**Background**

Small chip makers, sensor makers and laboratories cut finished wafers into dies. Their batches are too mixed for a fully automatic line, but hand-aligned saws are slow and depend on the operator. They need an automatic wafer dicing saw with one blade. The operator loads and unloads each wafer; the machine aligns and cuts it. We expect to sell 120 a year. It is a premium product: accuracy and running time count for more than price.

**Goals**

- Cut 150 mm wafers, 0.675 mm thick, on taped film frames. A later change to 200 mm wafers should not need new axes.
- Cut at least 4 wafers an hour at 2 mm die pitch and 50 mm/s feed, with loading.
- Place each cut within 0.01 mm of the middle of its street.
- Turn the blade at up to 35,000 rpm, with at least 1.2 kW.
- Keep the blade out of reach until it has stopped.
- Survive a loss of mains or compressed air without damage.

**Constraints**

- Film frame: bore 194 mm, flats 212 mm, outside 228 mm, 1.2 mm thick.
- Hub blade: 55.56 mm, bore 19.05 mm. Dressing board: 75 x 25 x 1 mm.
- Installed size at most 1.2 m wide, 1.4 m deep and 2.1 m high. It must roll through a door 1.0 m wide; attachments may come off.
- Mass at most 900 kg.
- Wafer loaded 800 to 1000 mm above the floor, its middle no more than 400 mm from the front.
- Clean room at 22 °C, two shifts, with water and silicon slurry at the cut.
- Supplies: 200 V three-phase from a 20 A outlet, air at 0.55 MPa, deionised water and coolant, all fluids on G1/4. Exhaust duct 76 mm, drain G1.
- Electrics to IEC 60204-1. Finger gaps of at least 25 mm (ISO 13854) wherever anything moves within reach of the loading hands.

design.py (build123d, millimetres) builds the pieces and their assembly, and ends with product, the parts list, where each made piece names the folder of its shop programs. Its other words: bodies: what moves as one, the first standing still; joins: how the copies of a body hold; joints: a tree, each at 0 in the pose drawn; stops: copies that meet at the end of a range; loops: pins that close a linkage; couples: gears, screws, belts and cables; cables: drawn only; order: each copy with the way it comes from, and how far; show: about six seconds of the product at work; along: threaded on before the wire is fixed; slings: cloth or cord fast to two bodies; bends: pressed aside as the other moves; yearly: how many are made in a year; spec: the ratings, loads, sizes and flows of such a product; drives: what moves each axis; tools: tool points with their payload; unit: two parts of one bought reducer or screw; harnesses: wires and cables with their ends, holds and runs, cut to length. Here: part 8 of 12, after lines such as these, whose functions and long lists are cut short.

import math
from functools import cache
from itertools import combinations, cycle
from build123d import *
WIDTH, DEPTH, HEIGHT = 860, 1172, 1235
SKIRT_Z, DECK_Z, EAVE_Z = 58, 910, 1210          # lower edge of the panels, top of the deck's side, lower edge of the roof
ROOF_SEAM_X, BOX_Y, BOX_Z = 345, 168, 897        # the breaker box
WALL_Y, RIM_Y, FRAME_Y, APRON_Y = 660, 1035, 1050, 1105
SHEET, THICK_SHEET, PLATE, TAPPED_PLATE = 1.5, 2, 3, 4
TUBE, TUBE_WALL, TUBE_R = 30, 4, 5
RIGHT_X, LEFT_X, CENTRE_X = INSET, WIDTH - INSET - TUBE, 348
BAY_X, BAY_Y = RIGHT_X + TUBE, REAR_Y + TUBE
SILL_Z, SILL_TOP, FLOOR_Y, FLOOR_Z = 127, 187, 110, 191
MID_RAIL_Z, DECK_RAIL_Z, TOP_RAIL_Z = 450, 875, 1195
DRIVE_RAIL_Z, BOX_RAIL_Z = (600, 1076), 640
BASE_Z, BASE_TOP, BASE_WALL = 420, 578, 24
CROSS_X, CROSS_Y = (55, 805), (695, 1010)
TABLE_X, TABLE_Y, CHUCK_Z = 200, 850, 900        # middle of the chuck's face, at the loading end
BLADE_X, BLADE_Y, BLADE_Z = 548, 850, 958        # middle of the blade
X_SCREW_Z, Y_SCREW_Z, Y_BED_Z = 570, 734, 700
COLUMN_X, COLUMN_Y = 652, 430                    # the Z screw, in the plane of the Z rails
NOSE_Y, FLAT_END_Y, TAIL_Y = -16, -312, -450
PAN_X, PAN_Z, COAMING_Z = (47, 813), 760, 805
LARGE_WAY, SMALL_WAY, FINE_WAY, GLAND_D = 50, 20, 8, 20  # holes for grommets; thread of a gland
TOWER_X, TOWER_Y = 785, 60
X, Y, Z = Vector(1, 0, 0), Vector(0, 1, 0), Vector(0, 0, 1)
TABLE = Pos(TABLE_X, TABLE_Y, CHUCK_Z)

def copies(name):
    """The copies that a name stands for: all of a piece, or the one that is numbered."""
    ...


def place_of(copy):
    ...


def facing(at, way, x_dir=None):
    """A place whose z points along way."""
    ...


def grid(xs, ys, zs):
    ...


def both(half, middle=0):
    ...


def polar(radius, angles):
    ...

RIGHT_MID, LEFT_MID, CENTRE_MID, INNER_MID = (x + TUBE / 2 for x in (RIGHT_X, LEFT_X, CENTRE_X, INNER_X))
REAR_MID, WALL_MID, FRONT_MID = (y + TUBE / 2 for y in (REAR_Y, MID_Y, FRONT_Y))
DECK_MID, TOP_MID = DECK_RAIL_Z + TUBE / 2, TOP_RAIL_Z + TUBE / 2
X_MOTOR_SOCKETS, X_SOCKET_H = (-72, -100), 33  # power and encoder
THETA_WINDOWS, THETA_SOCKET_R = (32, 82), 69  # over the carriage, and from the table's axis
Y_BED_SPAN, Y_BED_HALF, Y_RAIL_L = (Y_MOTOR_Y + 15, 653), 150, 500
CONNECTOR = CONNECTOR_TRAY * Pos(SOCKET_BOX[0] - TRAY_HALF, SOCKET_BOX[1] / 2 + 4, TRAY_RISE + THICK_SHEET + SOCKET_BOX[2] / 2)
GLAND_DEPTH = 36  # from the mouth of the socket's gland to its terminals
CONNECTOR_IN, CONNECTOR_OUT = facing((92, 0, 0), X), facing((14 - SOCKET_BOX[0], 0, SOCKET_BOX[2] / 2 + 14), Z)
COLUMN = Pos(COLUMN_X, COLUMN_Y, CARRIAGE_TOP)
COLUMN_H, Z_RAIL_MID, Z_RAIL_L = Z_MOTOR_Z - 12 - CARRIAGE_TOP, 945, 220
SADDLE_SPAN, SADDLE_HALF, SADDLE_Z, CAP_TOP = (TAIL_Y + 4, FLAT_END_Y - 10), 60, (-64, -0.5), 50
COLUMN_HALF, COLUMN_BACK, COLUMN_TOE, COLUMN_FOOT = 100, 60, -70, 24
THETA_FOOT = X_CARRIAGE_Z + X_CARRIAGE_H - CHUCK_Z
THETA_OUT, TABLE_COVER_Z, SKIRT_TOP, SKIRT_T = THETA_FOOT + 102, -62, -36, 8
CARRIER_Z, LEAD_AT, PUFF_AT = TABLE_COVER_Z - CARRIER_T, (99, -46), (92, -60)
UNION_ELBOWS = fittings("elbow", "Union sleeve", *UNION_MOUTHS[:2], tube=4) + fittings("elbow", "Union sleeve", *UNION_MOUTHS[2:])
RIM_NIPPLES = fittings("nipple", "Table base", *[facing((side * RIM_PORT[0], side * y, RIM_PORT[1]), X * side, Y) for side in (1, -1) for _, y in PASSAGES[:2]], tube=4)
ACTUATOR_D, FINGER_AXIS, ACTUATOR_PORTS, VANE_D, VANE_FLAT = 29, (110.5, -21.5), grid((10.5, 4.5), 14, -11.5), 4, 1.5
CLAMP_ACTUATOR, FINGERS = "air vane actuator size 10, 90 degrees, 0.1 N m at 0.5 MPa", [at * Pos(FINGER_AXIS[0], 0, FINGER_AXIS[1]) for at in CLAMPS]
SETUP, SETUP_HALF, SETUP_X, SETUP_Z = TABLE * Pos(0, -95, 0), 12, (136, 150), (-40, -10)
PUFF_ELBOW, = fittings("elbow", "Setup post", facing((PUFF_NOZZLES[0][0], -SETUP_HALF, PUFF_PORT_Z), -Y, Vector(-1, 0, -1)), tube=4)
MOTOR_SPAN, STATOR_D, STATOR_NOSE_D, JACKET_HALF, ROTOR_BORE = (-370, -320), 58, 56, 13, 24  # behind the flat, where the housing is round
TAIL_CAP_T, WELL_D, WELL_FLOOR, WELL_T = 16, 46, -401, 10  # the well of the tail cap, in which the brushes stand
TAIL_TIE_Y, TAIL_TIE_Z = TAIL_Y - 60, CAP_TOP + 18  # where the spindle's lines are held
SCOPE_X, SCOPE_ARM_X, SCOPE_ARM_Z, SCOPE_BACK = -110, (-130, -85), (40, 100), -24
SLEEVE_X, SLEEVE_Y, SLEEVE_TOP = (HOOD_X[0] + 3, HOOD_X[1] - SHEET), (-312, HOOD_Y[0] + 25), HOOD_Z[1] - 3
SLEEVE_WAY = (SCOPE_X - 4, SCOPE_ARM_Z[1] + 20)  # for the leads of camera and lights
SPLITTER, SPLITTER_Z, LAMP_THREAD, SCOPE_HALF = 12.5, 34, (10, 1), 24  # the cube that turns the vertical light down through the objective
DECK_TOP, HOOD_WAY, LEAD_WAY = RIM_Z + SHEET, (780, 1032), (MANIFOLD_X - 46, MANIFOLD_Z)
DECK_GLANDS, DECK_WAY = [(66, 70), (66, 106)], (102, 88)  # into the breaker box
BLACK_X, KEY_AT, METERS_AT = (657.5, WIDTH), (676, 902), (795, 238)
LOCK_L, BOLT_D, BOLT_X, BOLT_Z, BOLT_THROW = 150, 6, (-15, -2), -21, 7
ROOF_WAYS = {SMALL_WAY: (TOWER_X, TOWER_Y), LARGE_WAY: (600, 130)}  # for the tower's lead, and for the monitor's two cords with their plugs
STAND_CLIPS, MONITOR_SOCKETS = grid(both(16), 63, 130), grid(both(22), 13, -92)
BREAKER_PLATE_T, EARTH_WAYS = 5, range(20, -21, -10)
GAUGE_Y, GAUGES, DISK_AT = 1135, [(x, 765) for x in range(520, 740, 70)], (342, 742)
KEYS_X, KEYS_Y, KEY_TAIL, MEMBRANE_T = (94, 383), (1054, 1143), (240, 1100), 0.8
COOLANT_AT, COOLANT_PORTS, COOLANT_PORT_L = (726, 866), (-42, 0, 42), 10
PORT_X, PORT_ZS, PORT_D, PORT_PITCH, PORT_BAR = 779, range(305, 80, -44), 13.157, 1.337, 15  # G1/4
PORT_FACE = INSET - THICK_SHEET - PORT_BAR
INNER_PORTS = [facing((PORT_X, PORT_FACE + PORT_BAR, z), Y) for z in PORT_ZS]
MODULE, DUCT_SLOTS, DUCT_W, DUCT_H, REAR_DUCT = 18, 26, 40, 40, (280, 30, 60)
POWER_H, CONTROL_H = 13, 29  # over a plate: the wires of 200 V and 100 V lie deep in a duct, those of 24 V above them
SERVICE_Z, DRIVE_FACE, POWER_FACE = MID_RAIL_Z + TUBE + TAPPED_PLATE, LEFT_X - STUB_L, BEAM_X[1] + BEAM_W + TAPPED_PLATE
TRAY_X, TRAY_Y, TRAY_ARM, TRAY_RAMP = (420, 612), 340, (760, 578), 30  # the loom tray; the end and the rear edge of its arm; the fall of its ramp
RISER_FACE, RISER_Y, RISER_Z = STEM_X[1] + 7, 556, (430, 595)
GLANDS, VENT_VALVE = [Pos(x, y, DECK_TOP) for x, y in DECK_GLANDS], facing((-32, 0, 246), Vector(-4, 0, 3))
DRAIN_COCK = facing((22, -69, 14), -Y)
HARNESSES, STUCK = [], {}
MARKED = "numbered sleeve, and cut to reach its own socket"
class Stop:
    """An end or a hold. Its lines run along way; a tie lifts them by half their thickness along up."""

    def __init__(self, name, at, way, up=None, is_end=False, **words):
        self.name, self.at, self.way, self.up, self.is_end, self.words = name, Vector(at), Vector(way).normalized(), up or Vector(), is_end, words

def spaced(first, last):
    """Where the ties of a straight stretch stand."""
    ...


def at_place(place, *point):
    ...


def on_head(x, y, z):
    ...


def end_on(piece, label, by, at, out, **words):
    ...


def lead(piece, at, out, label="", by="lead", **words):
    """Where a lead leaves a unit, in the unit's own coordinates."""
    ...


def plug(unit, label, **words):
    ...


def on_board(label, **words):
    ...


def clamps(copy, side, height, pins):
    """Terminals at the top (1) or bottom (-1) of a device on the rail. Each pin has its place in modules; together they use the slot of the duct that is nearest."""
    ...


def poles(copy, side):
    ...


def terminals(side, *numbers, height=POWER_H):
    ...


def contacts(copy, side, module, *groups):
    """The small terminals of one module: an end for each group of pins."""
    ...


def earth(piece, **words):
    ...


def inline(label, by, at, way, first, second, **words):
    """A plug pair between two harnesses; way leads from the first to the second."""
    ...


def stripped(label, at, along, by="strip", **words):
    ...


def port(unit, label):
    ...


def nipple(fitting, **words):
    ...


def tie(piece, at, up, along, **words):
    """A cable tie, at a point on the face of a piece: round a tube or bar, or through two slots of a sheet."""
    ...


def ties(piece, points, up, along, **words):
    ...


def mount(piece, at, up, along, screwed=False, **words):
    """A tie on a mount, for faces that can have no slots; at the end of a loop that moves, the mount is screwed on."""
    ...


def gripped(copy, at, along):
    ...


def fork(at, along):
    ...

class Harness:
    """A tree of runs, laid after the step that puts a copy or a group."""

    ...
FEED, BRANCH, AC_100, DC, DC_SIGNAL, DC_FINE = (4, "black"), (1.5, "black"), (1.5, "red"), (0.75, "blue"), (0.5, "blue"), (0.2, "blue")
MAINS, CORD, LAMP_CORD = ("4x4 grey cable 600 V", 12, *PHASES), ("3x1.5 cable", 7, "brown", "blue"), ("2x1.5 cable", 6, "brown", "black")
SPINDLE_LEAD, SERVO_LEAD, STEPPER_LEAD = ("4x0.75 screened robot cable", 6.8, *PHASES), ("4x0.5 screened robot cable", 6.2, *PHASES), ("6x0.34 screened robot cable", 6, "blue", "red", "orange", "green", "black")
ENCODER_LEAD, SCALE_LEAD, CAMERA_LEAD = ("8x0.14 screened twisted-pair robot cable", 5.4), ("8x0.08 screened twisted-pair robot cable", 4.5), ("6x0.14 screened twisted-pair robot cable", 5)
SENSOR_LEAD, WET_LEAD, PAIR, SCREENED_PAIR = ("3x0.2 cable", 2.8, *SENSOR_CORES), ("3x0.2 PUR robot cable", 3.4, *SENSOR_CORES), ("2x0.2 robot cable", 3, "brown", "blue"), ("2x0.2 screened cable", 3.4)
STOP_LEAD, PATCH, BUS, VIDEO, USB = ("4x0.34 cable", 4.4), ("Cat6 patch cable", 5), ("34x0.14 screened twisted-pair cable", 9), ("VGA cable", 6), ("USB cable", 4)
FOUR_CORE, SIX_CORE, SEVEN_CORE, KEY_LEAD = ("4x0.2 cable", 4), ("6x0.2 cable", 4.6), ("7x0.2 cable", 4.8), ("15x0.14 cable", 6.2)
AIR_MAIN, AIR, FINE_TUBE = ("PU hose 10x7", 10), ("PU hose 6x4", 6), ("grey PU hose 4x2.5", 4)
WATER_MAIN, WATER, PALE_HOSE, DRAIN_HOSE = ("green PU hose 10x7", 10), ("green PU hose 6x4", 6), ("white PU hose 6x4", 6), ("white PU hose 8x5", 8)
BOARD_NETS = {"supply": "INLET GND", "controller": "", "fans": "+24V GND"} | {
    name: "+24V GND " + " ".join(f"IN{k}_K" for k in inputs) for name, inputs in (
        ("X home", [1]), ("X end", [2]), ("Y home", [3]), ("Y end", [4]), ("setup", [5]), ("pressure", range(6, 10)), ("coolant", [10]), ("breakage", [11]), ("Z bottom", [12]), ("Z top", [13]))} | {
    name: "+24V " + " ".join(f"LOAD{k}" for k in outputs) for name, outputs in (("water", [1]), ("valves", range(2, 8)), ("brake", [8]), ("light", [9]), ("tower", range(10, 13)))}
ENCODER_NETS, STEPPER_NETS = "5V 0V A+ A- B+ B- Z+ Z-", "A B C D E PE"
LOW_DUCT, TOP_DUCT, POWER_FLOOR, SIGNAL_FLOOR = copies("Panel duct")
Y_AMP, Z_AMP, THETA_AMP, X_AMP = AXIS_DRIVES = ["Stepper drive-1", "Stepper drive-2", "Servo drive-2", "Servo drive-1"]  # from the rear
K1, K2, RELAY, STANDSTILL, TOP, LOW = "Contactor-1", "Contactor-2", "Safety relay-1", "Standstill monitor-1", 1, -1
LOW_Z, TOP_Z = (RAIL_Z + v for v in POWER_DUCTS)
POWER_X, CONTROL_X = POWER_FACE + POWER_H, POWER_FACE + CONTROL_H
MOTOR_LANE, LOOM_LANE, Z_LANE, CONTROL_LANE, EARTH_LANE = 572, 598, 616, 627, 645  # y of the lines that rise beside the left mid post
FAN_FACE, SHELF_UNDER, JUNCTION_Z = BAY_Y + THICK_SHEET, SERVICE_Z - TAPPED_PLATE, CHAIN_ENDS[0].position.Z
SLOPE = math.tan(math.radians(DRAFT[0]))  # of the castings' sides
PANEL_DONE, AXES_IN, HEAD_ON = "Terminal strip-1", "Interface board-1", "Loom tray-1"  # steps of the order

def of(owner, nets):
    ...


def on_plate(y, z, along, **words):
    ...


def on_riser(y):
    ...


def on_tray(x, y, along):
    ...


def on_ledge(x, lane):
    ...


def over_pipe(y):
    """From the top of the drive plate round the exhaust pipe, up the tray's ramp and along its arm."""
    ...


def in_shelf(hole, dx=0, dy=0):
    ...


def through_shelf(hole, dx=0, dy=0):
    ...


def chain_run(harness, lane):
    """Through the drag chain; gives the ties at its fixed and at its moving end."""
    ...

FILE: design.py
def wire_mains():
    """The cord lies coiled on the floor as shipped. It goes to the breaker and the earth bar, and a feeder from there to the line filter."""
    line, load = (lead("Breaker", (0, 65 * side, -125), Y * side, label, "ring M5", row=X, pitch=25) for label, side in (("line", 1), ("load", -1)))
    bar = [lead("Earth bar", (-5, v, 9), -X, str(k), "ferrule") for k, v in enumerate(EARTH_WAYS, 1)]
    glands = [gripped(copy, at_place(place_of(copy), 0, 0, 16), Z) for copy in copies("Cable gland")]
    jackets = [stripped("jacket", at_place(at, 0, 0, 45), Z) for at in GLANDS]
    (x0, y0, z0), (x1, y1, _), back, bar_y = jackets[0].at, jackets[1].at, BOX_Y - 2 * SHEET, bar[0].at.Y

    cord, mains_plug = Harness("Mains cord", "Breaker-1"), lead("Mains plug", (0, 0, 0), -X, by="mould")
    coil = [(510 + u, 205 + v, FLOOR_Z + 6) for k in range(13) for u, v in polar(56 + 3.1 * k, [180 + 90 * k])]
    taped = [Stop("tape", at, Y, by="tape", on="Floor plate-1") if k % 2 == 0 else at for k, at in enumerate(coil)]
    cord.run(mains_plug, (472, 285, FLOOR_Z + 22), *taped, (380, 120, FLOOR_Z + 20), tie("Service shelf", (210, 58, SHELF_UNDER), -Z, X), (128, 68, 432), in_shelf(0, -4, -10),
             *ties("Right rear post", grid(BAY_X, REAR_MID, (640, 780)), X, Z), glands[0], jackets[0])
    up_wall = mount("Breaker box", (120, back, 1050), -Y, Z)
    cord.dress(jackets[0], (x0, y0, 985), (x0 + 30, y0 + 20, 985), (120, back - 11, 985), up_wall, (120, back - 11, 1160), (line.at.X, line.at.Y, 1160), line)
    cord.dress(jackets[0], (x0, y0, 970), (140, y0 + 30, 970), (140, bar_y, bar[2].at.Z), bar[2])
    cord.cable(MAINS, mains_plug, jackets[0], "R S T PE", 12)
    cord.wire("R S T", FEED, 12, jackets[0], line)
    cord.wire("PE", FEED, 0, jackets[0], bar[2], "4")

    feeder, line_filter = Harness("Feeder", "Breaker-1"), plug("Line filter", "line")
    feeder.dress(load, (load.at.X, load.at.Y, 945), (130, load.at.Y, 945), (100, load.at.Y, 1000), (x1, y1, 1000), jackets[1])
    feeder.dress(bar[3], (x1, y1 + 20, bar[3].at.Z), (x1, y1, 1005), jackets[1])
    feeder.run(jackets[1], glands[1], *ties("Right rear post", grid(RIGHT_MID, BAY_Y, (760, 660)), Y, Z), in_shelf(0, -8, 7), (128, 102, 432),
               tie("Service shelf", (210, 108, SHELF_UNDER), -Z, X), (335, 85, 330), tie("Floor plate", (line_filter.at.X, 185, FLOOR_Z), Z, Y), line_filter)
    feeder.wire("R1 S1 T1", FEED, 12, load, jackets[1])
    feeder.wire("PE", FEED, 0, bar[3], jackets[1], to_pins="4")
    feeder.cable(MAINS, jackets[1], line_filter, "R1 S1 T1 PE", 12)

    for piece, way, after, points in (("Breaker plate", 0, "Earth bar-1", [(150, bar_y, 1045), (150, bar_y + 5, 1105)]), ("Shelf", 1, "@shelf", [*grid(135, bar_y - 12, (1035, 1195)), (125, 100, 1195), (125, 100, 1220.5)])):
        bond = Harness(f"{piece} bond", after)
        bond.dress(bar[way], *points, earth(piece))
        bond.wire("PE", FEED, 0, bar[way], earth(piece))
    bond, fixed = Harness("Door bond", "@door"), mount("Breaker box", (CENTRE_X - SHEET, 110, 942), -X, Y)
    bond.dress(bar[4], *grid(170, bar_y, (1005, 942)), (337, bar_y, 942), fixed)
    bond.run(fixed, 215, (330, 30, 965), mount("Breaker door", (262, SHEET, 925), Y, X), earth("Breaker door"))
    bond.wire("PE", FEED, 0, bar[4], earth("Breaker door"))


def wire_supply():
    """Under the switchgear and along the floor: filter, contactors, transformer, power supply and controller."""
    h, cord_end = Harness("Supply", PANEL_DONE), stripped("jacket", (690, 625, FLOOR_Z + 5), Y)
    line_filter, primary, secondary, supply, controller = (plug(*at) for at in (("Line filter", "load"), ("Transformer", "200 V"), ("Transformer", "100 V"), ("Power supply", "100 V"), ("Controller", "100 V")))
    mains, switched, earths, for_supply, for_controller = (terminals(LOW, *numbers) for numbers in ((4, 5, 6), (1, 2, 3), (7, 8, 9), (13, 14, 15), (16, 17)))
    cord_earth = terminals(LOW, 12)
    q1, q2, q3, q4, k1, k2 = (poles(copy, LOW) for copy in (*copies("Drive protector"), *copies("Control protector"), K1, K2))
    front, = h.duct(LOW_DUCT, (0, POWER_H), [k1, q3, q4, mains, earths, for_supply, cord_earth, for_controller], [switched], [1])
    floor, = h.duct(POWER_FLOOR, (-6, POWER_H), [primary, secondary, line_filter, supply], mouths=[1])
    h.dress(front, (POWER_X, floor.at.Y + 6, LOW_Z), (690, floor.at.Y, floor.at.Z), floor, cover="spiral")
    h.dress(front, (POWER_X, 612, LOW_Z), (770, 630, FLOOR_Z + 4.5), earth("Floor plate"))
    h.dress(front, (POWER_X, 590, LOW_Z), (690, 608, FLOOR_Z + 5), cord_end)
    h.run(cord_end, tie("Floor plate", (690, 680, FLOOR_Z), Z, Y), controller)
    h.wire("L1 L2 L3", FEED, 12, line_filter, mains)
    h.wire("PE", FEED, 0, line_filter, earths, "4", "7")
    h.wire("PE", FEED, 0, earths, earth("Floor plate"), "9")
    h.wire("L1 L2 L3", FEED, 10, switched, k1)
    h.wire("L1t L2t", BRANCH, 4, q3, primary)
    h.wire("PE", BRANCH, 0, earths, primary, "8", "3")
    h.wire("L100t N100t", (2.5, "red"), 7, secondary, q4)
    h.wire("L100 N100 PE", AC_100, 3.6, for_supply, supply)
    h.wire("L100 N100", AC_100, 2, for_controller, cord_end)
    h.wire("PE", AC_100, 0, cord_earth, cord_end, to_pins="3")
    h.cable(CORD, cord_end, controller, "L100 N100 PE", 2)

    links = Harness("Protector links", PANEL_DONE)
    links.duct(LOW_DUCT, (0, POWER_H), [q1, q2], [k2])
    for protector, amps in ((q1, 6.4), (q2, 3.6)):
        links.wire("L1b L2b L3b", FEED, amps, k2, protector)


def wire_drive_supply():
    """Over the switchgear, and up at the rear to inverter, axis drives, cabinet fan and monitor; earth to base and pan."""
    h, fan, screen = Harness("Drive supply", AXES_IN), Harness("Cabinet fan", AXES_IN), Harness("Monitor cord", "Monitor-1")
    mains, earths, fed, for_fan, for_screen, for_base, for_pan = (terminals(TOP, *numbers) for numbers in ((1, 2), (7, 8), (10, 11), (13, 14, 15), (16, 17, 18), (9,), (12,)))
    q1, q2, q3, q4, k1, k2 = (poles(copy, TOP) for copy in (*copies("Drive protector"), *copies("Control protector"), K1, K2))
    sensing, drives = clamps(STANDSTILL, TOP, POWER_H, {"L1": -1 / 3, "L2": 0, "L3": 1 / 3}), [plug(drive, "supply") for drive in AXIS_DRIVES]
    inverter, sense = plug("Spindle inverter", "supply"), plug("Spindle inverter", "sense")
    rear, front = h.duct(TOP_DUCT, (0, POWER_H), [k2, q3, q4, for_base, for_pan], [q1, q2, k1, sensing, mains, earths, fed, for_fan, for_screen], [-1, 1])
    split, (first, *between), gap = fork((775, 82, 500), Z), on_plate((135, 250, 345, 470), 645, Y), on_plate(213, (700, 830), Z)
    h.dress(rear, (POWER_X, 82, TOP_Z), (775, 82, TOP_Z), split, cover="spiral")
    h.dress(split, (775, 82, 600), (741, 82, 645), first, cover="spiral")
    for before, drive in zip((first, *between), drives):
        h.dress(before, (drive.at.X, drive.at.Y, 645), drive)
    for drive, behind in zip(drives, between):
        h.dress(drive, (drive.at.X, drive.at.Y, 645), behind)
    h.dress(first, (740, 155, 645), (740, 165, 660), (740, 213, 660), *gap)
    for end in (inverter, sense):
        h.dress(gap[1], (740, 213, 865), (end.at.X, end.at.Y, 865), end)
    fan_plug, screen_plug = inline("fan plug", "Mini-Fit 3", (760, 52, 590), Z, h, fan), inline("monitor plug", "Mini-Fit 3", (790, 60, 590), Z, h, screen, mm2=1.5)
    riser = on_riser(EARTH_LANE)
    h.dress(front, (POWER_X, EARTH_LANE, TOP_Z), (RISER_FACE + 4, EARTH_LANE, TOP_Z), *riser, cover="spiral")
    h.dress(riser[1], (766, EARTH_LANE, 620), (756, 620, 620), (752, 625, 581.5), earth("Main base"))
    h.dress(riser[1], (766, EARTH_LANE, 720), (745, 654, 765), earth("Pan back"))
    for end in (fan_plug[0], screen_plug[0]):
        h.run(split, end)
    h.wire("L1a L2a L3a", FEED, 10, k1, k2)
    h.wire("L1 L2", FEED, 4, mains, q3)
    h.wire("L100 N100", AC_100, 7, q4, fed)
    h.wire("L1s L2s L3s", BRANCH, 6.4, q1, inverter)
    h.wire("PE", BRANCH, 0, earths, inverter, "7", "4")
    h.wire("L1d L2d L3d", BRANCH, 3.6, q2, drives[0])
    h.wire("PE", BRANCH, 0, earths, drives[0], "8", "4")
    for one, other in zip(drives, drives[1:]):
        h.wire("L1d L2d L3d PE", BRANCH, 3, one, other)
    h.wire(of("sense", "U V W"), (0.75, "black"), 0.01, sense, sensing)
    h.wire("L100 N100 PE", AC_100, 0.2, for_fan, fan_plug[0])
    h.wire("L100 N100 PE", AC_100, 0.6, for_screen, screen_plug[0])
    h.wire("PE", FEED, 0, for_base, earth("Main base"))
    h.wire("PE", FEED, 0, for_pan, earth("Pan back"))

    fan_lead = lead("Cabinet fan", (35, 60, 20), Y)
    fan.run(fan_lead, (704, 20, 1086), (721, 14, 1045), (712, 14, 900), tie("Fan plate", (716, BAY_Y, 730), -Y, Z), fan_plug[1])
    fan.cable(("3x1 cable", 5.8, "brown", "blue"), fan_plug[1], fan_lead, "L100 N100 PE", 0.2)
    inlet = lead("Monitor", MONITOR_SOCKETS[1], -Z, "mains", "C13", row=X)
    screen.run(screen_plug[1], (822, 56, 745), *ties("Fan plate", grid(805, FAN_FACE, (845, 905)), Y, Z), (822, 56, 1003), (803, 56, 1090), (795, 52, 1180),
               *to_monitor(1), inlet)
    screen.cable(CORD, screen_plug[1], inlet, "L100 N100 PE", 0.6)

    resistor, ends = Harness("Braking resistor", AXES_IN), (plug("Spindle inverter", "resistor"), plug("Braking resistor", "leads"))
    resistor.dress(ends[0], *[(end.at.X, end.at.Y, 872) for end in ends], ends[1])
    resistor.wire("DC+ BRAKE", (1.5, "silicone white"), 1, *ends)


def to_monitor(k):
    """Along the rear top rail, through the roof and up the front of the stand."""
    x, y = ROOF_WAYS[LARGE_WAY]
    return (mount("Rear top rail", (730 - 25 * k, BAY_Y, TOP_MID + 3 - 9 * k), Y, X * (2 * k - 1)), (x + 30, y - 45 + 15 * k, TOP_RAIL_Z), (x - 6 + 12 * k, y, HEIGHT), (x - 50 + 25 * k, y + 85, HEIGHT + 55),
            tie("Monitor stand", at_place(place_of("Monitor stand-1"), *STAND_CLIPS[k]), Y, Z, after="Monitor-1"))

def wire_safety(column, console):
    """24 V through the two fuses; stop buttons, guard lock, contactor coils and their feedback; the Z brake through both contactors. Gives the plugs for brake and front button."""
    low, links = Harness("24 V supply", PANEL_DONE), Harness("Contactor links", PANEL_DONE)
    supply, cards, controller, status = plug("Power supply", "24 V"), plug("Power supply", "12 V"), plug("Controller", "12 V"), plug("Controller", "relay")
    fuses, bonded = terminals(LOW, 19, 20, 21, height=CONTROL_H), terminals(LOW, 18, height=CONTROL_H)
    (k1, k1_coil), (k2,), (standstill,) = contacts(K1, LOW, 0, "14 22", "A2"), contacts(K2, LOW, 0, "14 22 A2"), contacts(STANDSTILL, LOW, 0, "A2")
    (returns, relay), (inputs,) = contacts(RELAY, LOW, 0, "M1 M2", "A2"), contacts(RELAY, LOW, 1, "S31 S32 S41 S42 41 42 S33 S34")
    front, = low.duct(LOW_DUCT, (0, CONTROL_H), [relay, inputs, standstill, bonded, fuses], mouths=[1])
    links.duct(LOW_DUCT, (0, CONTROL_H), [k2, k1_coil], [k1, returns])
    floor, = low.duct(POWER_FLOOR, (-8, CONTROL_H), [cards, supply], mouths=[1])
    beside, stop_plug = tie("Floor plate", (712, 690, FLOOR_Z), Z, Y), inline("stop plug", "Micro-Fit 2x2", (797, 955, FLOOR_Z + 6), Y, low, console)
    low.dress(front, (CONTROL_X, 598, LOW_Z), (700, 598, floor.at.Z), floor, cover="spiral")
    low.dress(front, (CONTROL_X, 630, LOW_Z), (712, 660, FLOOR_Z + 4), beside, (712, status.at.Y, FLOOR_Z + 4), (660, status.at.Y, status.at.Z), status, cover="sleeve")
    low.dress(floor, (676, floor.at.Y, floor.at.Z), (676, 620, FLOOR_Z + 4), (676, 690, FLOOR_Z + 4), (650, controller.at.Y, controller.at.Z), controller, cover="sleeve")
    low.dress(front, (CONTROL_X, 605, LOW_Z), (797, 620, FLOOR_Z + 3), *ties("Floor plate", grid(797, spaced(660, 910), FLOOR_Z), Z, Y), stop_plug[0], cover="sleeve")
    low.wire("P24 P24 GND", (1.5, "blue"), 2, supply, fuses)
    low.wire("GND", DC, 1, supply, relay, "4", "A2")
    low.wire("GND", DC, 0.3, supply, standstill, "5")
    low.wire("GND>PE", (1.5, "green-yellow"), 0, supply, bonded, "6")
    low.wire("P12 P5 GND GND", DC, 1, cards, controller)
    links.wire("GND", DC_SIGNAL, 0.2, returns, k1_coil, "M1")
    links.wire("GND", DC_SIGNAL, 0.2, returns, k2, "M2", "A2")
    links.wire("brake_link mirror_link", DC_SIGNAL, 0.3, k1, k2, "14 22", "14 22")
    low.wire(of("front_stop", "11 12 21 22"), DC_SIGNAL, 0.02, inputs, stop_plug[0])
    low.wire("stop_out stop_back reset_out reset_back", DC_SIGNAL, 0.02, inputs, status, "41 42 S33 S34")

    top, lock = Harness("Safety", AXES_IN), Harness("Guard lock", "@hood")
    fuses, board, brake = terminals(TOP, 20, 21, height=CONTROL_H), on_board("supply"), on_board("brake")
    safety_fuse = terminals(TOP, 19, height=CONTROL_H)
    (k1,), (k2,) = (contacts(copy, TOP, 2, "13 21 A1") for copy in (K1, K2))
    (outputs, relay), (at_rest, standstill) = contacts(RELAY, TOP, 1, "18 28 Y1 Y2", "A1 S51 S52 S61 S62"), contacts(STANDSTILL, TOP, 0, "13", "14 M A1")
    front, = top.duct(TOP_DUCT, (0, CONTROL_H), [k2, k1, relay, standstill, fuses], [outputs, at_rest, safety_fuse], [1])
    riser = on_riser(CONTROL_LANE) + on_plate(CONTROL_LANE, (740, 880, 945), Z)
    lock_plug, brake_plug = inline("lock plug", "Micro-Fit 2x3", (765, CONTROL_LANE, 960), Z, top, lock), inline("brake plug", "Micro-Fit 2", (500, 470, TOP_RAIL_Z + 6), -Y, top, column, after=HEAD_ON)
    top.dress(front, (CONTROL_X, CONTROL_LANE, TOP_Z), (RISER_FACE + 4, CONTROL_LANE, TOP_Z), *riser[:2], (RISER_FACE + 4, CONTROL_LANE, 640), (DRIVE_FACE + 4, CONTROL_LANE, 700), *riser[2:], cover="spiral")
    top.run(riser[3], lock_plug[0])
    top.run(riser[4], (775, 605, 992), board)
    top.run(riser[4], (780, 590, 1010), brake)
    top.run(riser[4], *on_plate(CONTROL_LANE, 1050, Z), *over_pipe(CONTROL_LANE - 4), on_tray(555, CONTROL_LANE - 4, X), on_tray(500, 565, Y), brake_plug[0], cover="sleeve")
    top.wire("INLET GND", DC, 2, fuses, board)
    for end, amps in ((relay, 1), (standstill, 0.1)):
        top.wire("S24", DC_SIGNAL, amps, safety_fuse, end, to_pins="A1")  # in a twin ferrule
    top.wire("K1_coil mirror_out", DC_SIGNAL, 0.3, outputs, k1, "18 Y1", "A1 21")
    top.wire("K2_coil both_out", DC_SIGNAL, 0.3, outputs, k2, "28 Y2", "A1 21")
    top.wire("both_out", DC_SIGNAL, 0.3, k2, at_rest, "21")
    top.wire(of("guard", "11 12 21 22"), DC_SIGNAL, 0.02, relay, lock_plug[0], "S51 S52 S61 S62")
    top.wire("unlock GND", DC_SIGNAL, 0.25, standstill, lock_plug[0], "14 M", "5 6")
    top.wire("+24V", DC_FINE, 0.25, brake, k1, "1", "13")
    top.wire("brake_feed", DC_FINE, 0.25, k2, brake_plug[0], "13", "1")
    top.wire("LOAD8", DC_FINE, 0.25, brake, brake_plug[0], "2", "2")
    switch = lead("Interlock switch", (0, 0, -LOCK_L), -Z, by="M12 8")
    lock.run(lock_plug[1], (HOOD_WAY[0] - 10, WALL_Y, HOOD_WAY[1] - 12), mount("Hood inner cheek", (BLACK_X[0] + SHEET, 830, 1005), X, Y), switch)
    lock.cable(("6x0.25 PUR cable", 5), lock_plug[1], switch, of("guard", "11 12 21 22") + " unlock GND", 0.25)

    door = Harness("Breaker door", "@door")
    (inputs,), transformer = contacts(RELAY, TOP, 0, "S11 S12 S21 S22"), plug("Transformer", "lamp")
    button, lamp = lead("Stop switch-1", (0, 0, -40), -Z, by="screw", row=X, pitch=4), lead("Power lamp", (0, 0, -35), -Z, by="screw", row=X, pitch=8)
    on_door, under = [mount("Breaker door", (x, SHEET, z), Y, way) for x, z, way in ((200, 1150, X), (318, 1105, Z))], tie("Service shelf", (160, 86, SHELF_UNDER), -Z, X)
    in_box, on_deck = mount("Breaker box", (CENTRE_X - SHEET, 65, 975), -X, Z), mount("Deck", (215, DECK_WAY[1], DECK_TOP), Z, X)
    for end in (button, lamp):
        door.run(end, (112, 95, end.at.Z + 30), on_door[0])
    duct = [fork((x, REAR_MID, 415), X) for x in both(REAR_DUCT[0] / 2, place_of("Wiring duct-1").position.X)]
    rear, = door.duct(TOP_DUCT, (9, CONTROL_H), backward=[inputs], mouths=[-1])
    door.run(*on_door, 195, (312, 55, 1050), in_box, on_deck, (135, DECK_WAY[1], DECK_TOP + 35), (*DECK_WAY, DECK_TOP), (*DECK_WAY, DECK_RAIL_Z),
             tie("Right rear post", (BAY_X - 1, BAY_Y - 1, 710), X + Y, Z), in_shelf(0, 10, 0), (125, 86, 471), under, cover="spiral")
    door.run(under, (280, 65, 430), duct[0], cover="spiral")
    door.dress(*duct, **{"in": "Wiring duct-1"})
    door.run(duct[1], (720, 36, 406), rear, cover="spiral")
    door.run(under, (205, 90, 400), tie("Floor plate", (transformer.at.X, 185, FLOOR_Z), Z, Y), transformer)
    door.cable(STOP_LEAD, button, inputs, of("rear_stop", "11 12 21 22"), 0.02, to_pins="S11 S12 S21 S22")
    door.cable(LAMP_CORD, lamp, transformer, "L1t L2t", 0.01)
    return brake_plug[1], stop_plug[1]


def wire_loom(loom):
    """The fixed signal lines, from controller and board. Gives the stops from which its branches go on: on the shelf's cross rail, on the tray, and at the front."""
    floor = ties("Floor plate", grid(735, (875, 800, 725), FLOOR_Z), Z, Y)
    riser = on_riser(LOOM_LANE) + on_plate(LOOM_LANE, (710, 800, 865, 1000), Z)
    band, lower, upper, pipe = on_plate((545, 470), 884, Y), on_plate((490, 545), 912, Y), on_plate((500, 565), 1056, Y), over_pipe(LOOM_LANE)
    loom.run(*floor, (760, 625, 270), *riser, *pipe, cover="ties")
    for hold, labels in zip(floor, (("board", "monitor"), ("spindle", "axes", "scale"), ("camera", "light", "brushes"))):
        for label in labels:
            loom.run(plug("Controller", label), hold)
    loom.run(riser[3], *band, plug(THETA_AMP, "encoder"))
    loom.run(band[1], *on_plate(385, 862, Y), plug("Spindle inverter", "command"))
    for label in ("command", "encoder"):
        loom.run(riser[3], (765, 578, 885), plug(X_AMP, label))
    loom.run(*lower, riser[4])
    loom.run(*upper, (775, 596, 1085), pipe[1])
    ribbon, header = Harness("Board ribbon", AXES_IN), on_board("controller", exit=Y)
    coupling = inline("bus plug", "D-sub 37", (790, 505, header.at.Z), Y, ribbon, loom, row=Z)
    ribbon.dress(header, coupling[0])
    ribbon.cable(("ribbon 34-way", 1), header, coupling[0], amps=0.05)
    loom.run(coupling[1], (772, 596, 945), riser[4])
    for hold, labels in ((lower[0], ("X home", "X end")), (lower[1], ("Y home", "Y end", "setup")), (riser[4], ("pressure", "water", "valves")), (upper[0], ("Z top", "Z bottom")), (upper[1], ("light",))):
        for label in labels:
            loom.run(on_board(label), hold)
    loom.cable(BUS, plug("Controller", "board"), coupling[1], amps=0.05)
    loom.cable(PATCH, plug("Controller", "axes"), plug(X_AMP, "command"))
    loom.cable(PATCH, plug("Controller", "spindle"), plug("Spindle inverter", "command"))
    for k, (one, other) in enumerate(zip(AXIS_DRIVES, AXIS_DRIVES[1:]), 1):
        Harness(f"Drive link {k}", AXES_IN).hose(PATCH, plug(other, "command on"), plug(one, "command"))

    video = lead("Monitor", MONITOR_SOCKETS[0], -Z, "video", "D-sub 15", row=X, after="Monitor-1")
    loom.run(riser[5], *ties("Drive rail-2", grid(LEFT_MID, spaced(500, 160), DRIVE_RAIL_Z[1]), -Z, Y), (815, 105, 1062), (800, 72, 1105), (785, 66, 1195), *to_monitor(0), video)
    loom.cable(VIDEO, plug("Controller", "monitor"), video)
    loom.run(riser[2], (770, 588, 645), *ties("Drive rail-1", grid(LEFT_MID, spaced(520, 140), DRIVE_RAIL_Z[0] + TUBE), Z, Y), (812, 95, 640), (802, 65, 605),
             *ties("Left rear post", grid(LEFT_MID, BAY_Y, (530, 400)), Y, Z), (750, 40, 345), plug("Water valve", "coil"))
    loom.cable(PAIR, on_board("water"), plug("Water valve", "coil"), BOARD_NETS["water"], 0.25)

    far, near = loom.duct(SIGNAL_FLOOR, (0, 24), mouths=[-1, 1])
    loom.run(riser[0], (745, 622, 260), near, cover="ties")
    loom.run(far, (155, 615, 270), *through_shelf(2), (165, 540, 515), tie("Service shelf", (185, 485, SERVICE_Z), Z, X - Y), plug("Valve island", "coils", exit=Z))
    loom.cable(SEVEN_CORE, on_board("valves"), plug("Valve island", "coils", exit=Z), BOARD_NETS["valves"], 0.25)
    beside_base = mount("Shelf cross rail", (140, WALL_Y, MID_RAIL_Z + TUBE / 2), Y, Z)
    loom.run(far, (142, 660, 290), beside_base, cover="ties")

    head = lead("Y scale head", (0, -22, 22), -Y)  # its lead rolls in a loop beside the Y bed
    loom.run(head, mount("Y carriage", (702, 280, 730), -Z, Y, screwed=True), 390, (705, 185, 708), (712, 185, 600), mount("Main base", (714, 300, BASE_TOP), Z, Y, screwed=True),
             mount("Main base", (714, 445, BASE_TOP), Z, Y), (750, 520, 592), (782, 555, 540), riser[0])
    loom.cable(SCALE_LEAD, plug("Controller", "scale"), head, of("Y", ENCODER_NETS), 0.1)
    return beside_base, pipe[-1], floor[0]


def wire_x_axis(loom, table, beside_base):
    """Through the floor ducts to the X motor and to the plugs on the chain trough; from there through the chain, and to the limit sensors of X and Y. Gives the set-up sensor's plug."""
    motors, carriage, limits = Harness("Servo motors", AXES_IN), Harness("X carriage", "Drag chain-1"), Harness("Limit sensors", "Scope foot-1")
    power, encoder = (lead("X motor", (0, X_SOCKET_H, z), Y, label, by, exit=-Y) for z, label, by in zip(X_MOTOR_SOCKETS, ("power", "encoder"), ("M12 power", "M12 8")))
    theta_power = inline("theta plug", "Mini-Fit 2x2", (275, 696, JUNCTION_Z + 7), X, motors, carriage, after=AXES_IN)
    theta_encoder = inline("encoder plug", "Micro-Fit 2x5", (275, 680, JUNCTION_Z + 6), X, loom, carriage, after=AXES_IN)
    setup = inline("setup plug", "Micro-Fit 3", (275, 665, JUNCTION_Z + 6), X, loom, table, after="@setup", fitted_in_place=True)
    x_limits, y_limits = (inline(f"{axis} limit plug", "Micro-Fit 2x3", (x, y, JUNCTION_Z + 6), X, loom, limits, after=AXES_IN) for axis, x, y in (("X", 255, 653), ("Y", 255, 641)))

    riser, (far, near) = on_riser(MOTOR_LANE), motors.duct(POWER_FLOOR, (10, 27), mouths=[-1, 1])
    rising = mount("Shelf cross rail", (120, WALL_Y, MID_RAIL_Z + TUBE / 2), Y, Z)
    motors.run(plug(X_AMP, "motor"), riser[1])
    motors.run(*riser[::-1], (750, 598, 275), near, cover="ties")
    motors.run(plug(THETA_AMP, "motor"), (772, 470, 630), riser[1])
    motors.run(far, (125, 635, 290), rising, cover="ties")
    motors.run(rising, tie("Chain trough", (205, 686, JUNCTION_Z), Z, X), theta_power[0])
    motors.run(rising, (88, 680, 580), mount("Main base", (64, 730, BASE_TOP), Z, Y), power)
    motors.cable(SERVO_LEAD, plug(X_AMP, "motor"), power, of("X", "U V W PE"), 2.8)
    motors.cable(SERVO_LEAD, plug(THETA_AMP, "motor"), theta_power[0], of("theta", "U V W PE"), 1.4)

    junction = tie("Chain trough", (200, 664, JUNCTION_Z), Z, X)
    loom.run(beside_base, junction)
    loom.run(beside_base, (90, 668, 530), mount("Main base", (CROSS_X[0] + 25 * SLOPE, 730, BASE_TOP - 18), -X - Z * SLOPE, Y), encoder)
    for end, _ in (theta_encoder, setup, x_limits, y_limits):
        loom.run(junction, end)
    loom.cable(ENCODER_LEAD, plug(X_AMP, "encoder"), encoder, of("X", ENCODER_NETS), 0.15)
    loom.cable(ENCODER_LEAD, plug(THETA_AMP, "encoder"), theta_encoder[0], of("theta", ENCODER_NETS), 0.15)
    loom.cable(SENSOR_LEAD, on_board("setup"), setup[0], BOARD_NETS["setup"], 0.04)

    fixed, moving = chain_run(carriage, 1)
    for (_, end), z, label, by, kind, nets, amps in zip((theta_power, theta_encoder), THETA_WINDOWS, ("power", "encoder"), ("M12 power", "M12 8"), (SERVO_LEAD, ENCODER_LEAD), ("U V W PE", ENCODER_NETS), (1.4, 0.15)):
        socket = lead("Theta motor", (-THETA_SOCKET_R, 0, z), -X, label, by, exit=-Y)
        carriage.run(end, fixed)
        carriage.run(moving, (76, 742, (2 * moving.at.Z + socket.at.Z) / 3), socket)
        carriage.cable(kind, end, socket, of("theta", nets), amps)

    x_home, x_end = (lead(f"Limit sensor-{k}", (12 * side, 0, 2), X * side) for k, side in ((1, 1), (2, -1)))
    y_home, y_end = (lead(f"Limit sensor-{k}", (0, 4, 3.5), Y) for k in (3, 4))
    gathered, low = tie("Chain trough", (320, 648, JUNCTION_Z), Z, X), BASE_TOP + 2
    before_bed = [mount("Y bed", (x, Y_BED_SPAN[1] - 100 * SLOPE, BASE_TOP + 32), Y - Z * SLOPE, X) for x in (570, 440)]
    beside_bed = [mount("Main base", (388, y, BASE_TOP), Z, -Y) for y in (340, 560)]
    limits.dress(x_end, (620, x_end.at.Y, low - 1), (610, 708, low - 5), (612, 660, low - 6), (605, 660, low + 30), *before_bed, (400, 660, low + 30), (355, 648, low + 3), gathered)
    limits.dress(x_home, (228, x_home.at.Y, low), (246, 704, low + 1), (343, 704, low + 1), (343, 648, low + 3), gathered)
    for end, hold in zip((y_home, y_end), beside_bed):
        limits.dress(end, *grid(388, end.at.Y, (end.at.Z, BASE_TOP + 9)), hold)
    limits.dress(*beside_bed, (388, 648, low + 3), gathered)
    for (fixed_end, end), axis, sensors in ((x_limits, "X", (x_home, x_end)), (y_limits, "Y", (y_home, y_end))):
        limits.run(gathered, end)
        for pin, label, sensor in zip((1, 4), (f"{axis} home", f"{axis} end"), sensors):
            loom.cable(SENSOR_LEAD, on_board(label), fixed_end, BOARD_NETS[label], 0.02, to_pins=pin)
            limits.cable(SENSOR_LEAD, end, sensor, BOARD_NETS[label], 0.02, pin)
    return setup[1]


def wire_head(loom, column, on_arm, brake):
    """Two loops roll under the loom tray, to the Z column and to the microscope; the spindle's lead stands in an arch over its socket."""
    z_motor, scope, lying = Harness("Z motor", HEAD_ON), Harness("Microscope", "@scope"), TOP_RAIL_Z + 8
    motor = inline("motor plug", "Mini-Fit 2x3", (522, 470, lying), -Y, z_motor, column, after=HEAD_ON)
    limits = inline("Z limit plug", "Micro-Fit 2x3", (582, 470, lying), -Y, loom, column, after=HEAD_ON)
    camera, lights = (inline(label, by, (x, 450, lying), -Y, loom, scope, after=HEAD_ON) for label, by, x in (("camera plug", "push-pull", 438), ("light plug", "Micro-Fit 2x4", 460)))
    for_column, for_scope = on_tray(582, 535, Y), on_tray(446, 535, Y)
    loom.run(on_arm, for_column)
    loom.run(on_arm, on_tray(540, LOOM_LANE, X), for_scope)
    for hold, (end, _) in ((for_column, limits), (for_scope, camera), (for_scope, lights)):
        loom.run(hold, end)
    z_motor.run(plug(Z_AMP, "motor"), *on_plate((320, 440, 545), 627, Y), (765, 595, 650), *on_plate(Z_LANE, (760, 900, 1020), Z), *over_pipe(Z_LANE - 4), on_tray(585, Z_LANE - 4, X), on_tray(522, 535, Y), motor[0])
    z_motor.cable(STEPPER_LEAD, plug(Z_AMP, "motor"), motor[0], of("Z", STEPPER_NETS), 1.4)

    hanging, moving = on_tray(570, TRAY_Y + 10, Y), mount("Z column", at_place(COLUMN, 18, 8 - COLUMN_HALF, COLUMN_H), Z, Y, screwed=True)
    windings, coil = (end_on("Z motor", label, "lead", (x, COLUMN_Y - r, z), -Y) for label, x, r, z in (("windings", moving.at.X, 30, 1121), ("brake", COLUMN_X, 27, 1185)))
    for end in (motor[1], brake, limits[1]):
        column.run(end, hanging)
    column.run(hanging, 400, (585, 230, 1190), (655, 230, 1125), moving, cover="braid")
    for end in (windings, coil):
        column.run(moving, end)
    column.cable(STEPPER_LEAD, motor[1], windings, of("Z", STEPPER_NETS), 1.4)
    column.cable(PAIR, brake, coil, "brake_feed LOAD8", 0.25)
    jacket, on_face = stripped("jacket", moving.at + (0, 20, 4.9), Y, body="y slide"), mount("Z column", (COLUMN_X, 374, 1080), -X, Z)
    column.run(moving, jacket)
    column.dress(jacket, (jacket.at.X, 374, jacket.at.Z), (COLUMN_X - 9, 374, jacket.at.Z), on_face, cover="sleeve")
    column.cable(("6x0.2 robot cable", 4.6), limits[1], jacket, BOARD_NETS["Z bottom"] + " " + BOARD_NETS["Z top"], 0.02)
    for pin, label, copy, y in ((1, "Z bottom", "Limit sensor-5", 365), (4, "Z top", "Limit sensor-6", 369)):
        x, _, z = place_of(copy).position - X * 1.6
        sensor = end_on(copy, "", "lead", (x, 375, z + 4), Z - Y / 2)
        column.dress(sensor, (x, y, z + 22), (x, y, 1055), on_face, cover="twisted")
        column.wire(BOARD_NETS[label], DC_FINE, 0.02, jacket, sensor, f"{pin} {pin + 1} {pin + 2}")
        loom.cable(SENSOR_LEAD, on_board(label), limits[0], BOARD_NETS[label], 0.02, to_pins=pin)

    x, top = BLADE_X + SLEEVE_WAY[0], BLADE_Z + SCOPE_ARM_Z[1]
    hanging, (moving, inside) = on_tray(440, TRAY_Y + 10, Y), (mount("Scope arm", (440, y, top), Z, Y, screwed) for y, screwed in ((440, True), (680, False)))
    in_front = mount("Scope arm", (430, 785, top), Z, Y)
    scope.after = STUCK["Scope arm"][-1]  # before the hood closes the microscope
    socket, ring = lead("Camera", (0, -15, 30), -Y, by="push-pull"), lead("Objective", (-20, 0, -14), -X)
    spot = end_on("Vertical light", "", "lead", on_head(SCOPE_X - SCOPE_HALF - 20, 0, SPLITTER_Z + 10), Z)
    brushes = [lead(copy, (0, -5, 0), -Y, by="spade 2.8", after="@scope") for copy in copies("Carbon brush")]
    for _, end in (camera, lights):
        scope.run(end, hanging)
    scope.run(hanging, 470, (440, 260, 1195), (440, 205, 1135), moving, cover="braid")
    scope.run(moving, on_head(SLEEVE_WAY[0], SLEEVE_Y[0], SLEEVE_WAY[1]), inside, socket)
    scope.run(inside, in_front, (402, 830, 1052), spot)
    scope.run(in_front, (405, 822, 1045), (398, 843, 972), ring)
    at_tail = tie("Tail bracket", on_head(-28, TAIL_Y - 25, CAP_TOP + THICK_SHEET), Z, Y, after="@scope")
    scope.dress(moving, (440, 465, 1070), (480, 465, 1070), (480, 420, 1015), (520, 400, 1012), at_tail)
    for end in brushes:
        scope.dress(at_tail, (520, 355, 1012), (500, 355, 1012), (500, 360, 958), (end.at.X, 365, 958), end)
    scope.cable(CAMERA_LEAD, camera[1], socket, of("camera", "12V 0V video video_0V sync sync_0V"), 0.2)
    scope.cable(PAIR, lights[1], spot, "spot+ spot-", 0.1)
    scope.cable(PAIR, lights[1], ring, BOARD_NETS["light"], 0.13, 3)
    for pin, end in zip("56", brushes):
        scope.wire(f"touch{pin}", (0.5, "flex blue"), 0.01, lights[1], end, pin)
    loom.cable(CAMERA_LEAD, plug("Controller", "camera"), camera[0], of("camera", "12V 0V video video_0V sync sync_0V"), 0.2)
    loom.cable(PAIR, plug("Controller", "light"), lights[0], "spot+ spot-", 0.1)
    loom.cable(PAIR, on_board("light"), lights[0], BOARD_NETS["light"], 0.13, to_pins=3)
    loom.cable(SCREENED_PAIR, plug("Controller", "brushes"), lights[0], "touch5 touch6", 0.01, to_pins=5)

    y_motor, windings = Harness("Y motor", AXES_IN), end_on("Y motor", "", "lead", (BLADE_X + 30, 51, Y_SCREW_Z - 30), X - Z)
    y_motor.run(windings, (672, 50, 620), mount("Main base", (718, 88, BASE_TOP), Z, X), (772, 102, 630), plug(Y_AMP, "motor"))
    y_motor.cable(STEPPER_LEAD, plug(Y_AMP, "motor"), windings, of("Y", STEPPER_NETS), 1.4)

    feed, spindle = Harness("Spindle feed", AXES_IN), Harness("Spindle lead", "Tail bracket-1")
    inverter, coupling = plug("Spindle inverter", "motor"), end_on("Spindle socket", "plug", "M23", (CONNECTOR * CONNECTOR_IN).position, X, drawn="Spindle plug-1")
    feed.run(inverter, (785, 115, 855), (DRIVE_FACE, 85, 855), (680, 115, 860), coupling)
    feed.cable(SPINDLE_LEAD, inverter, coupling, of("spindle", "U V W PE"), 5.5)
    terminal, gland = end_on("Spindle socket", "", "screw", at_place(CONNECTOR * CONNECTOR_OUT, 0, 0, -GLAND_DEPTH), Z, pitch=4), gripped("Spindle socket-1", at_place(CONNECTOR * CONNECTOR_OUT, 0, 0, -6), Z)
    stator = lead("Spindle stator", (0, MOTOR_SPAN[0], -22), Z / 4 - Y)
    spindle.run(terminal, gland, 535, (490, 170, 1110), (545, 275, 1160), tie("Tail bracket", on_head(28, TAIL_TIE_Y, TAIL_TIE_Z), -Y, Z), on_head(4, TAIL_Y - 20, -10), on_head(0, WELL_FLOOR - 10, -18), stator)
    spindle.cable(SPINDLE_LEAD, terminal, stator, of("spindle", "U V W PE"), 5.5)

    breakage, sensor, board = Harness("Breakage sensor", "Pivot screw-1"), lead("Breakage sensor", (-2, 16, 47.5), Z), on_board("breakage", fitted_in_place=True)
    breakage.run(board, *on_plate((520, 600), 1074, Y), (734, 645, 1085), mount("Chamber wall", (625, WALL_Y, 1112), -Y, X), (555, 635, 1092), gripped("Grommet 8x2-3", (LEAD_WAY[0], WALL_Y + 1, LEAD_WAY[1]), Y),
                 400, (580, 730, 1150), (610, 830, 1130), sensor)
    breakage.cable(WET_LEAD, board, sensor, BOARD_NETS["breakage"], 0.04)

def wire_rear():
    """From the board along the upper drive rail to the signal tower, the two drive fans and the coolant switch."""
    h, tower, fans = Harness("Rear services", AXES_IN), Harness("Signal tower", "Tower pole-1"), Harness("Fan plate", AXES_IN)
    rail = ties("Drive rail-2", grid(LEFT_X, spaced(460, 180), DRIVE_RAIL_Z[1] + TUBE / 2), -X, Y)
    tower_plug, fan_plug = inline("tower plug", "Micro-Fit 2x2", (800, 110, 1150), Z, h, tower), inline("fan plug", "Micro-Fit 2x3", (826, 90, 1000), -Z, h, fans)
    for label in ("coolant", "tower", "fans"):
        h.run(on_board(label), rail[0])
    h.run(*rail, tower_plug[0])
    h.run(rail[-1], (808, 130, 1070), (824, 100, 1050), fan_plug[0])
    h.cable(FOUR_CORE, on_board("tower"), tower_plug[0], BOARD_NETS["tower"], 0.25)
    h.cable(PAIR, on_board("fans"), fan_plug[0], BOARD_NETS["fans"], 0.25)
    h.cable(PAIR, on_board("coolant"), fan_plug[0], "GND IN10_K", 0.01, 2, 3)
    lamps = lead("Tower body", (0, 0, 330), -Z)
    tower.run(tower_plug[1], (TOWER_X, TOWER_Y, HEIGHT - 10), (TOWER_X, TOWER_Y, HEIGHT + 20), lamps)
    tower.cable(FOUR_CORE, tower_plug[1], lamps, BOARD_NETS["tower"], 0.25)
    held, splice = tie("Fan plate", (785, FAN_FACE, 920), Y, Z), stripped("splice", (785, FAN_FACE + 4, 885), Z, "splice")
    switch = lead("Coolant meter", (0, 0, -COOLANT_PORT_L), -Z)
    fans.run(fan_plug[1], held, splice)
    fans.run(held, (760, 72, 875), switch)
    fans.wire("+24V GND", DC_FINE, 0.25, fan_plug[1], splice)
    fans.wire("GND IN10_K", DC_FINE, 0.01, fan_plug[1], switch, "3 4")
    for copy, side, points in zip(copies("Drive fan"), (-1, 1), ([(778, 55, 865), (765, 58, 900)], [])):
        end = lead(copy, (-7, 40 * side, 12), Y * side)
        fans.run(splice, *points, end)
        fans.wire("+24V GND", DC_FINE, 0.13, splice, end)


def wire_console(loom, console, on_floor_plate, stop_plug):
    """Keypad and disk drive straight from the controller; pressure switches and stop button by two plugs at the foot of the left front post."""
    h, rising, ledge = Harness("Keypad and disk", "@console"), mount("Main base", (500, CROSS_Y[1] - 85 * SLOPE, BASE_TOP - 78), Y - Z * SLOPE, Z), on_ledge((440, 300), 1)
    keypad, disk = lead("Keypad", (*KEY_TAIL, -10), -Z, by="Dupont 2x8", row=X), lead("Disk drive", (0, -130, 0), -Y, by="USB-B", exit=-Z)
    for label in ("keypad", "disk"):
        h.run(plug("Controller", label), rising)
    h.run(rising, (520, 1040, 660), (490, 1075, 690), ledge[0], cover="ties")
    h.run(*ledge, keypad)
    h.run(ledge[0], (370, 1045, 675), disk)
    h.cable(KEY_LEAD, plug("Controller", "keypad"), keypad, " ".join([f"row{k}" for k in range(1, 8)] + [f"column{k}" for k in range(1, 9)]), 0.01)
    h.cable(USB, plug("Controller", "disk"), disk, amps=0.5)

    gauge_plug = inline("gauge plug", "Micro-Fit 2x3", (765, 955, FLOOR_Z + 6), Y, loom, console)
    loom.run(on_floor_plate, gauge_plug[0])
    loom.cable(SIX_CORE, on_board("pressure"), gauge_plug[0], BOARD_NETS["pressure"], 0.16)
    post, splice = [mount("Left front post", (LEFT_X, FRONT_MID, z), -X, Z) for z in (280, 430, 580)], stripped("splice", (LEFT_X - 11, FRONT_MID, 630), Z, "splice")
    ledge, button = on_ledge([x + 35 for x, _ in GAUGES], 1), lead("Stop switch-2", (0, 0, -40), -Z, by="screw", row=X, pitch=4)
    for end in (gauge_plug[1], stop_plug):
        console.run(end, post[0])
    console.run(*post, splice, (800, 1060, 690), *ledge[::-1], cover="spiral")
    console.run(post[-1], (790, 1040, 665), (765, 1062, 680), *on_ledge(spaced(720, 140), 0), 285, (70, 1080, 720), button)
    console.cable(STOP_LEAD, stop_plug, button, of("front_stop", "11 12 21 22"), 0.02)
    console.wire("+24V GND", DC_FINE, 0.16, gauge_plug[1], splice)
    for k, (copy, hold) in enumerate(zip(copies("Pressure switch"), ledge)):
        end = lead(copy, (7, -26, 0), -Y, by="JST XH 3", row=Z, keyed=MARKED)
        console.run(hold, end, cover="sleeve")
        console.wire("+24V GND", DC_FINE, 0.04, splice, end)
        console.wire(f"IN{6 + k}_K", DC_FINE, 0.01, gauge_plug[1], end, str(3 + k), "3")


# ---------------------------------------------------------------- hoses
def behind_port(number):
    copy, = (copy for copy in copies("Straight fitting") + copies("Main fitting") if place_of(copy) is INNER_PORTS[number])
    return lead(copy, (0, 0, 4 if copy in copies("Main fitting") else 22), Z, by="fitting")


def gauge_port(number):
    return lead(f"Pressure switch-{number}", (-7, -26, 0), -Y, "port", "fitting")


def hose(name, after, kind, *steps):
    Harness(name, after).hose(kind, *steps)


def plumb_air():
    """Ports, filters, valves and receiver; curtain and drain; the tubes to the pressure switches."""
    mains = Harness("Air mains", "@ports")
    trunk = [mount("Cross beam", (x, 130, 325), -Y, X) for x in (590, 360)]
    under = fork((170, 205, 400), Z)
    mains.run(*trunk, (230, 130, 282), (185, 195, 295), under)
    for number, kind, lane, points, end in ((2, AIR_MAIN, (-8, 0), [(130, 205, 610)], port("Air filter set", "in")), (0, AIR, (6, 7), [(195, 212, 520)], port("Valve island", "pilot")),
                                            (1, AIR, (6, -7), [(205, 200, 525)], port("Valve island", "purge"))):
        start = behind_port(number)
        mains.run(start, (720, 85, min(PORT_ZS[number], 280)), (655, 112, 285), trunk[0])
        mains.run(under, in_shelf(1, *lane), *points, end)
        mains.cable(kind, start, end)
    hose("Port link", "Upper rear panel-1", PALE_HOSE, lead("Straight fitting-1", (0, 0, 22), Z, by="fitting"), (PORT_X + 10, PORT_FACE - 85, PORT_ZS[1] + 15),
         lead("Straight fitting-2", (0, 0, 22), Z, by="fitting"))
    hose("Valve air", "@ports", AIR_MAIN, port("Air filter set", "out"), (130, 510, 600), (195, 475, 520), port("Valve island", "in"))
    hose("Receiver air", "@ports", AIR, port("Air filter set", "spindle"), (230, 400, 634), port("Air receiver", "in"))
    hose("Ejector", "@ports", AIR, port("Valve island", "ejector"), port("Water separator", "ejector"))
    hose("Curtain air", HEAD_ON, AIR, port("Valve island", "curtain"), (333, 405, 560), (333, 420, 800), mount("Inner deck rail", (INNER_MID, 520, DECK_RAIL_Z), -Z, Y), (420, 630, 855), nipple("Pipe elbow-1"))
    cock = lead("Water separator", DRAIN_COCK.position, -Y, "drain", "fitting")
    hose("Separator drain", "@ports", DRAIN_HOSE, cock, (245, 14, 498), tie("Tie mount-5", (178, 75.5, SERVICE_Z + 7), Z, Y), (168, 150, 520), in_shelf(1, -4, -12), mount("Cross beam", (140, 180, 340), Y, Z), (130, 130, 245),
         Stop("outlet", (125, 70, SKIRT_Z), Z, is_end=True, by="open"))

    gauges = Harness("Gauge tubes", "@console")
    trunk = ties("Pan rail", grid(BAY_X, spaced(690, 980), PAN_Z - 20), X, Y) + on_ledge(spaced(160, 440), 2)
    gathered = fork((85, 490, 730), Y)
    gauges.run(gathered, *trunk, cover="ties")
    for number, (start, *points) in enumerate(((port("Air filter set", "gauge"),), (port("Air filter set", "spindle gauge"),), (port("Water separator", "gauge"), (200, 220, 730))), 1):
        end = gauge_port(number)
        gauges.run(start, *points, gathered)
        gauges.run(trunk[-1], (end.at.X - 10, 1065, 725), end)
        gauges.cable(FINE_TUBE, start, end)


def plumb_table(table, setup_plug):
    """Suction, clamp air, puff and the set-up sensor's lead, through the drag chain. The hoses are pushed on the union before the carriage is set on its blocks."""
    on_shelf, (fixed, moving), on_anchor = mount("Service shelf", (332, 450, SERVICE_Z), Z, Y), chain_run(table, 0), tie("Carriage anchor", (145, 711, 675), Y, X)
    on_housing = tie("Theta housing", at_place(place_of("Theta housing-1"), 0, -76, THETA_FOOT + sum(THETA_WINDOWS) / 2), -Y, X)  # through its two rear windows
    table.run(on_shelf, (352, 548, 540), (318, 640, 605), fixed, cover="ties")
    table.run(setup_plug, fixed)
    table.run(moving, (85, 698, 708), on_anchor)
    table.run(moving, (88, 715, 715), (130, 760, 692), on_housing)
    table.run(port("Water separator", "wafer"), (300, 190, 690), (325, 340, 540), on_shelf)
    for label in ("chuck", "puff", "shut", "open"):
        table.run(port("Valve island", label), on_shelf)
    for kind, start, elbow, x in zip((FINE_TUBE, FINE_TUBE, AIR, AIR), (*[port("Valve island", label) for label in ("shut", "open", "chuck")], port("Water separator", "wafer")), UNION_ELBOWS, (10, -9, 4, -3)):
        end = nipple(elbow, after=elbow)
        table.run(on_anchor, (TABLE_X + x, 742, 635), (TABLE_X + x, 768, 602.5), end)
        table.cable(kind, start, end)
    sensor = lead("Setup sensor", (SETUP_X[1] + 5, 8, -22), -Z, after="@setup")
    for kind, start, grommet, at, points, end in ((WET_LEAD, setup_plug, 1, LEAD_AT, ((110, 41, -44), (142, 17, -42)), sensor),
                                                  (FINE_TUBE, port("Valve island", "puff"), 2, PUFF_AT, ((92, 15, -43), (108, -20, -43)), nipple(PUFF_ELBOW, after="@setup"))):
        table.run(on_housing, (278, 786, 732), gripped(f"Grommet 8x2-{grommet}", at_place(TABLE, *at, TABLE_COVER_Z), Z), *[at_place(SETUP, *point) for point in points], end)
        table.cable(kind, start, end, *(BOARD_NETS["setup"], 0.04) * (end is sensor))
    for k, (finger, pair) in enumerate(zip(FINGERS, (RIM_NIPPLES[:2], RIM_NIPPLES[2:])), 1):
        for label, fitting, inlet, length in zip(("shut", "open"), pair, ACTUATOR_PORTS, (180, 155)):
            seat = Plane(finger * facing(inlet, Y))
            hose(f"Clamp {k} {label}", "@table top", FINE_TUBE, end_on(f"Clamp actuator-{k}", label, "fitting", seat.origin, seat.z_dir), length, at_place(finger, -10, 88, inlet[2]), nipple(fitting))
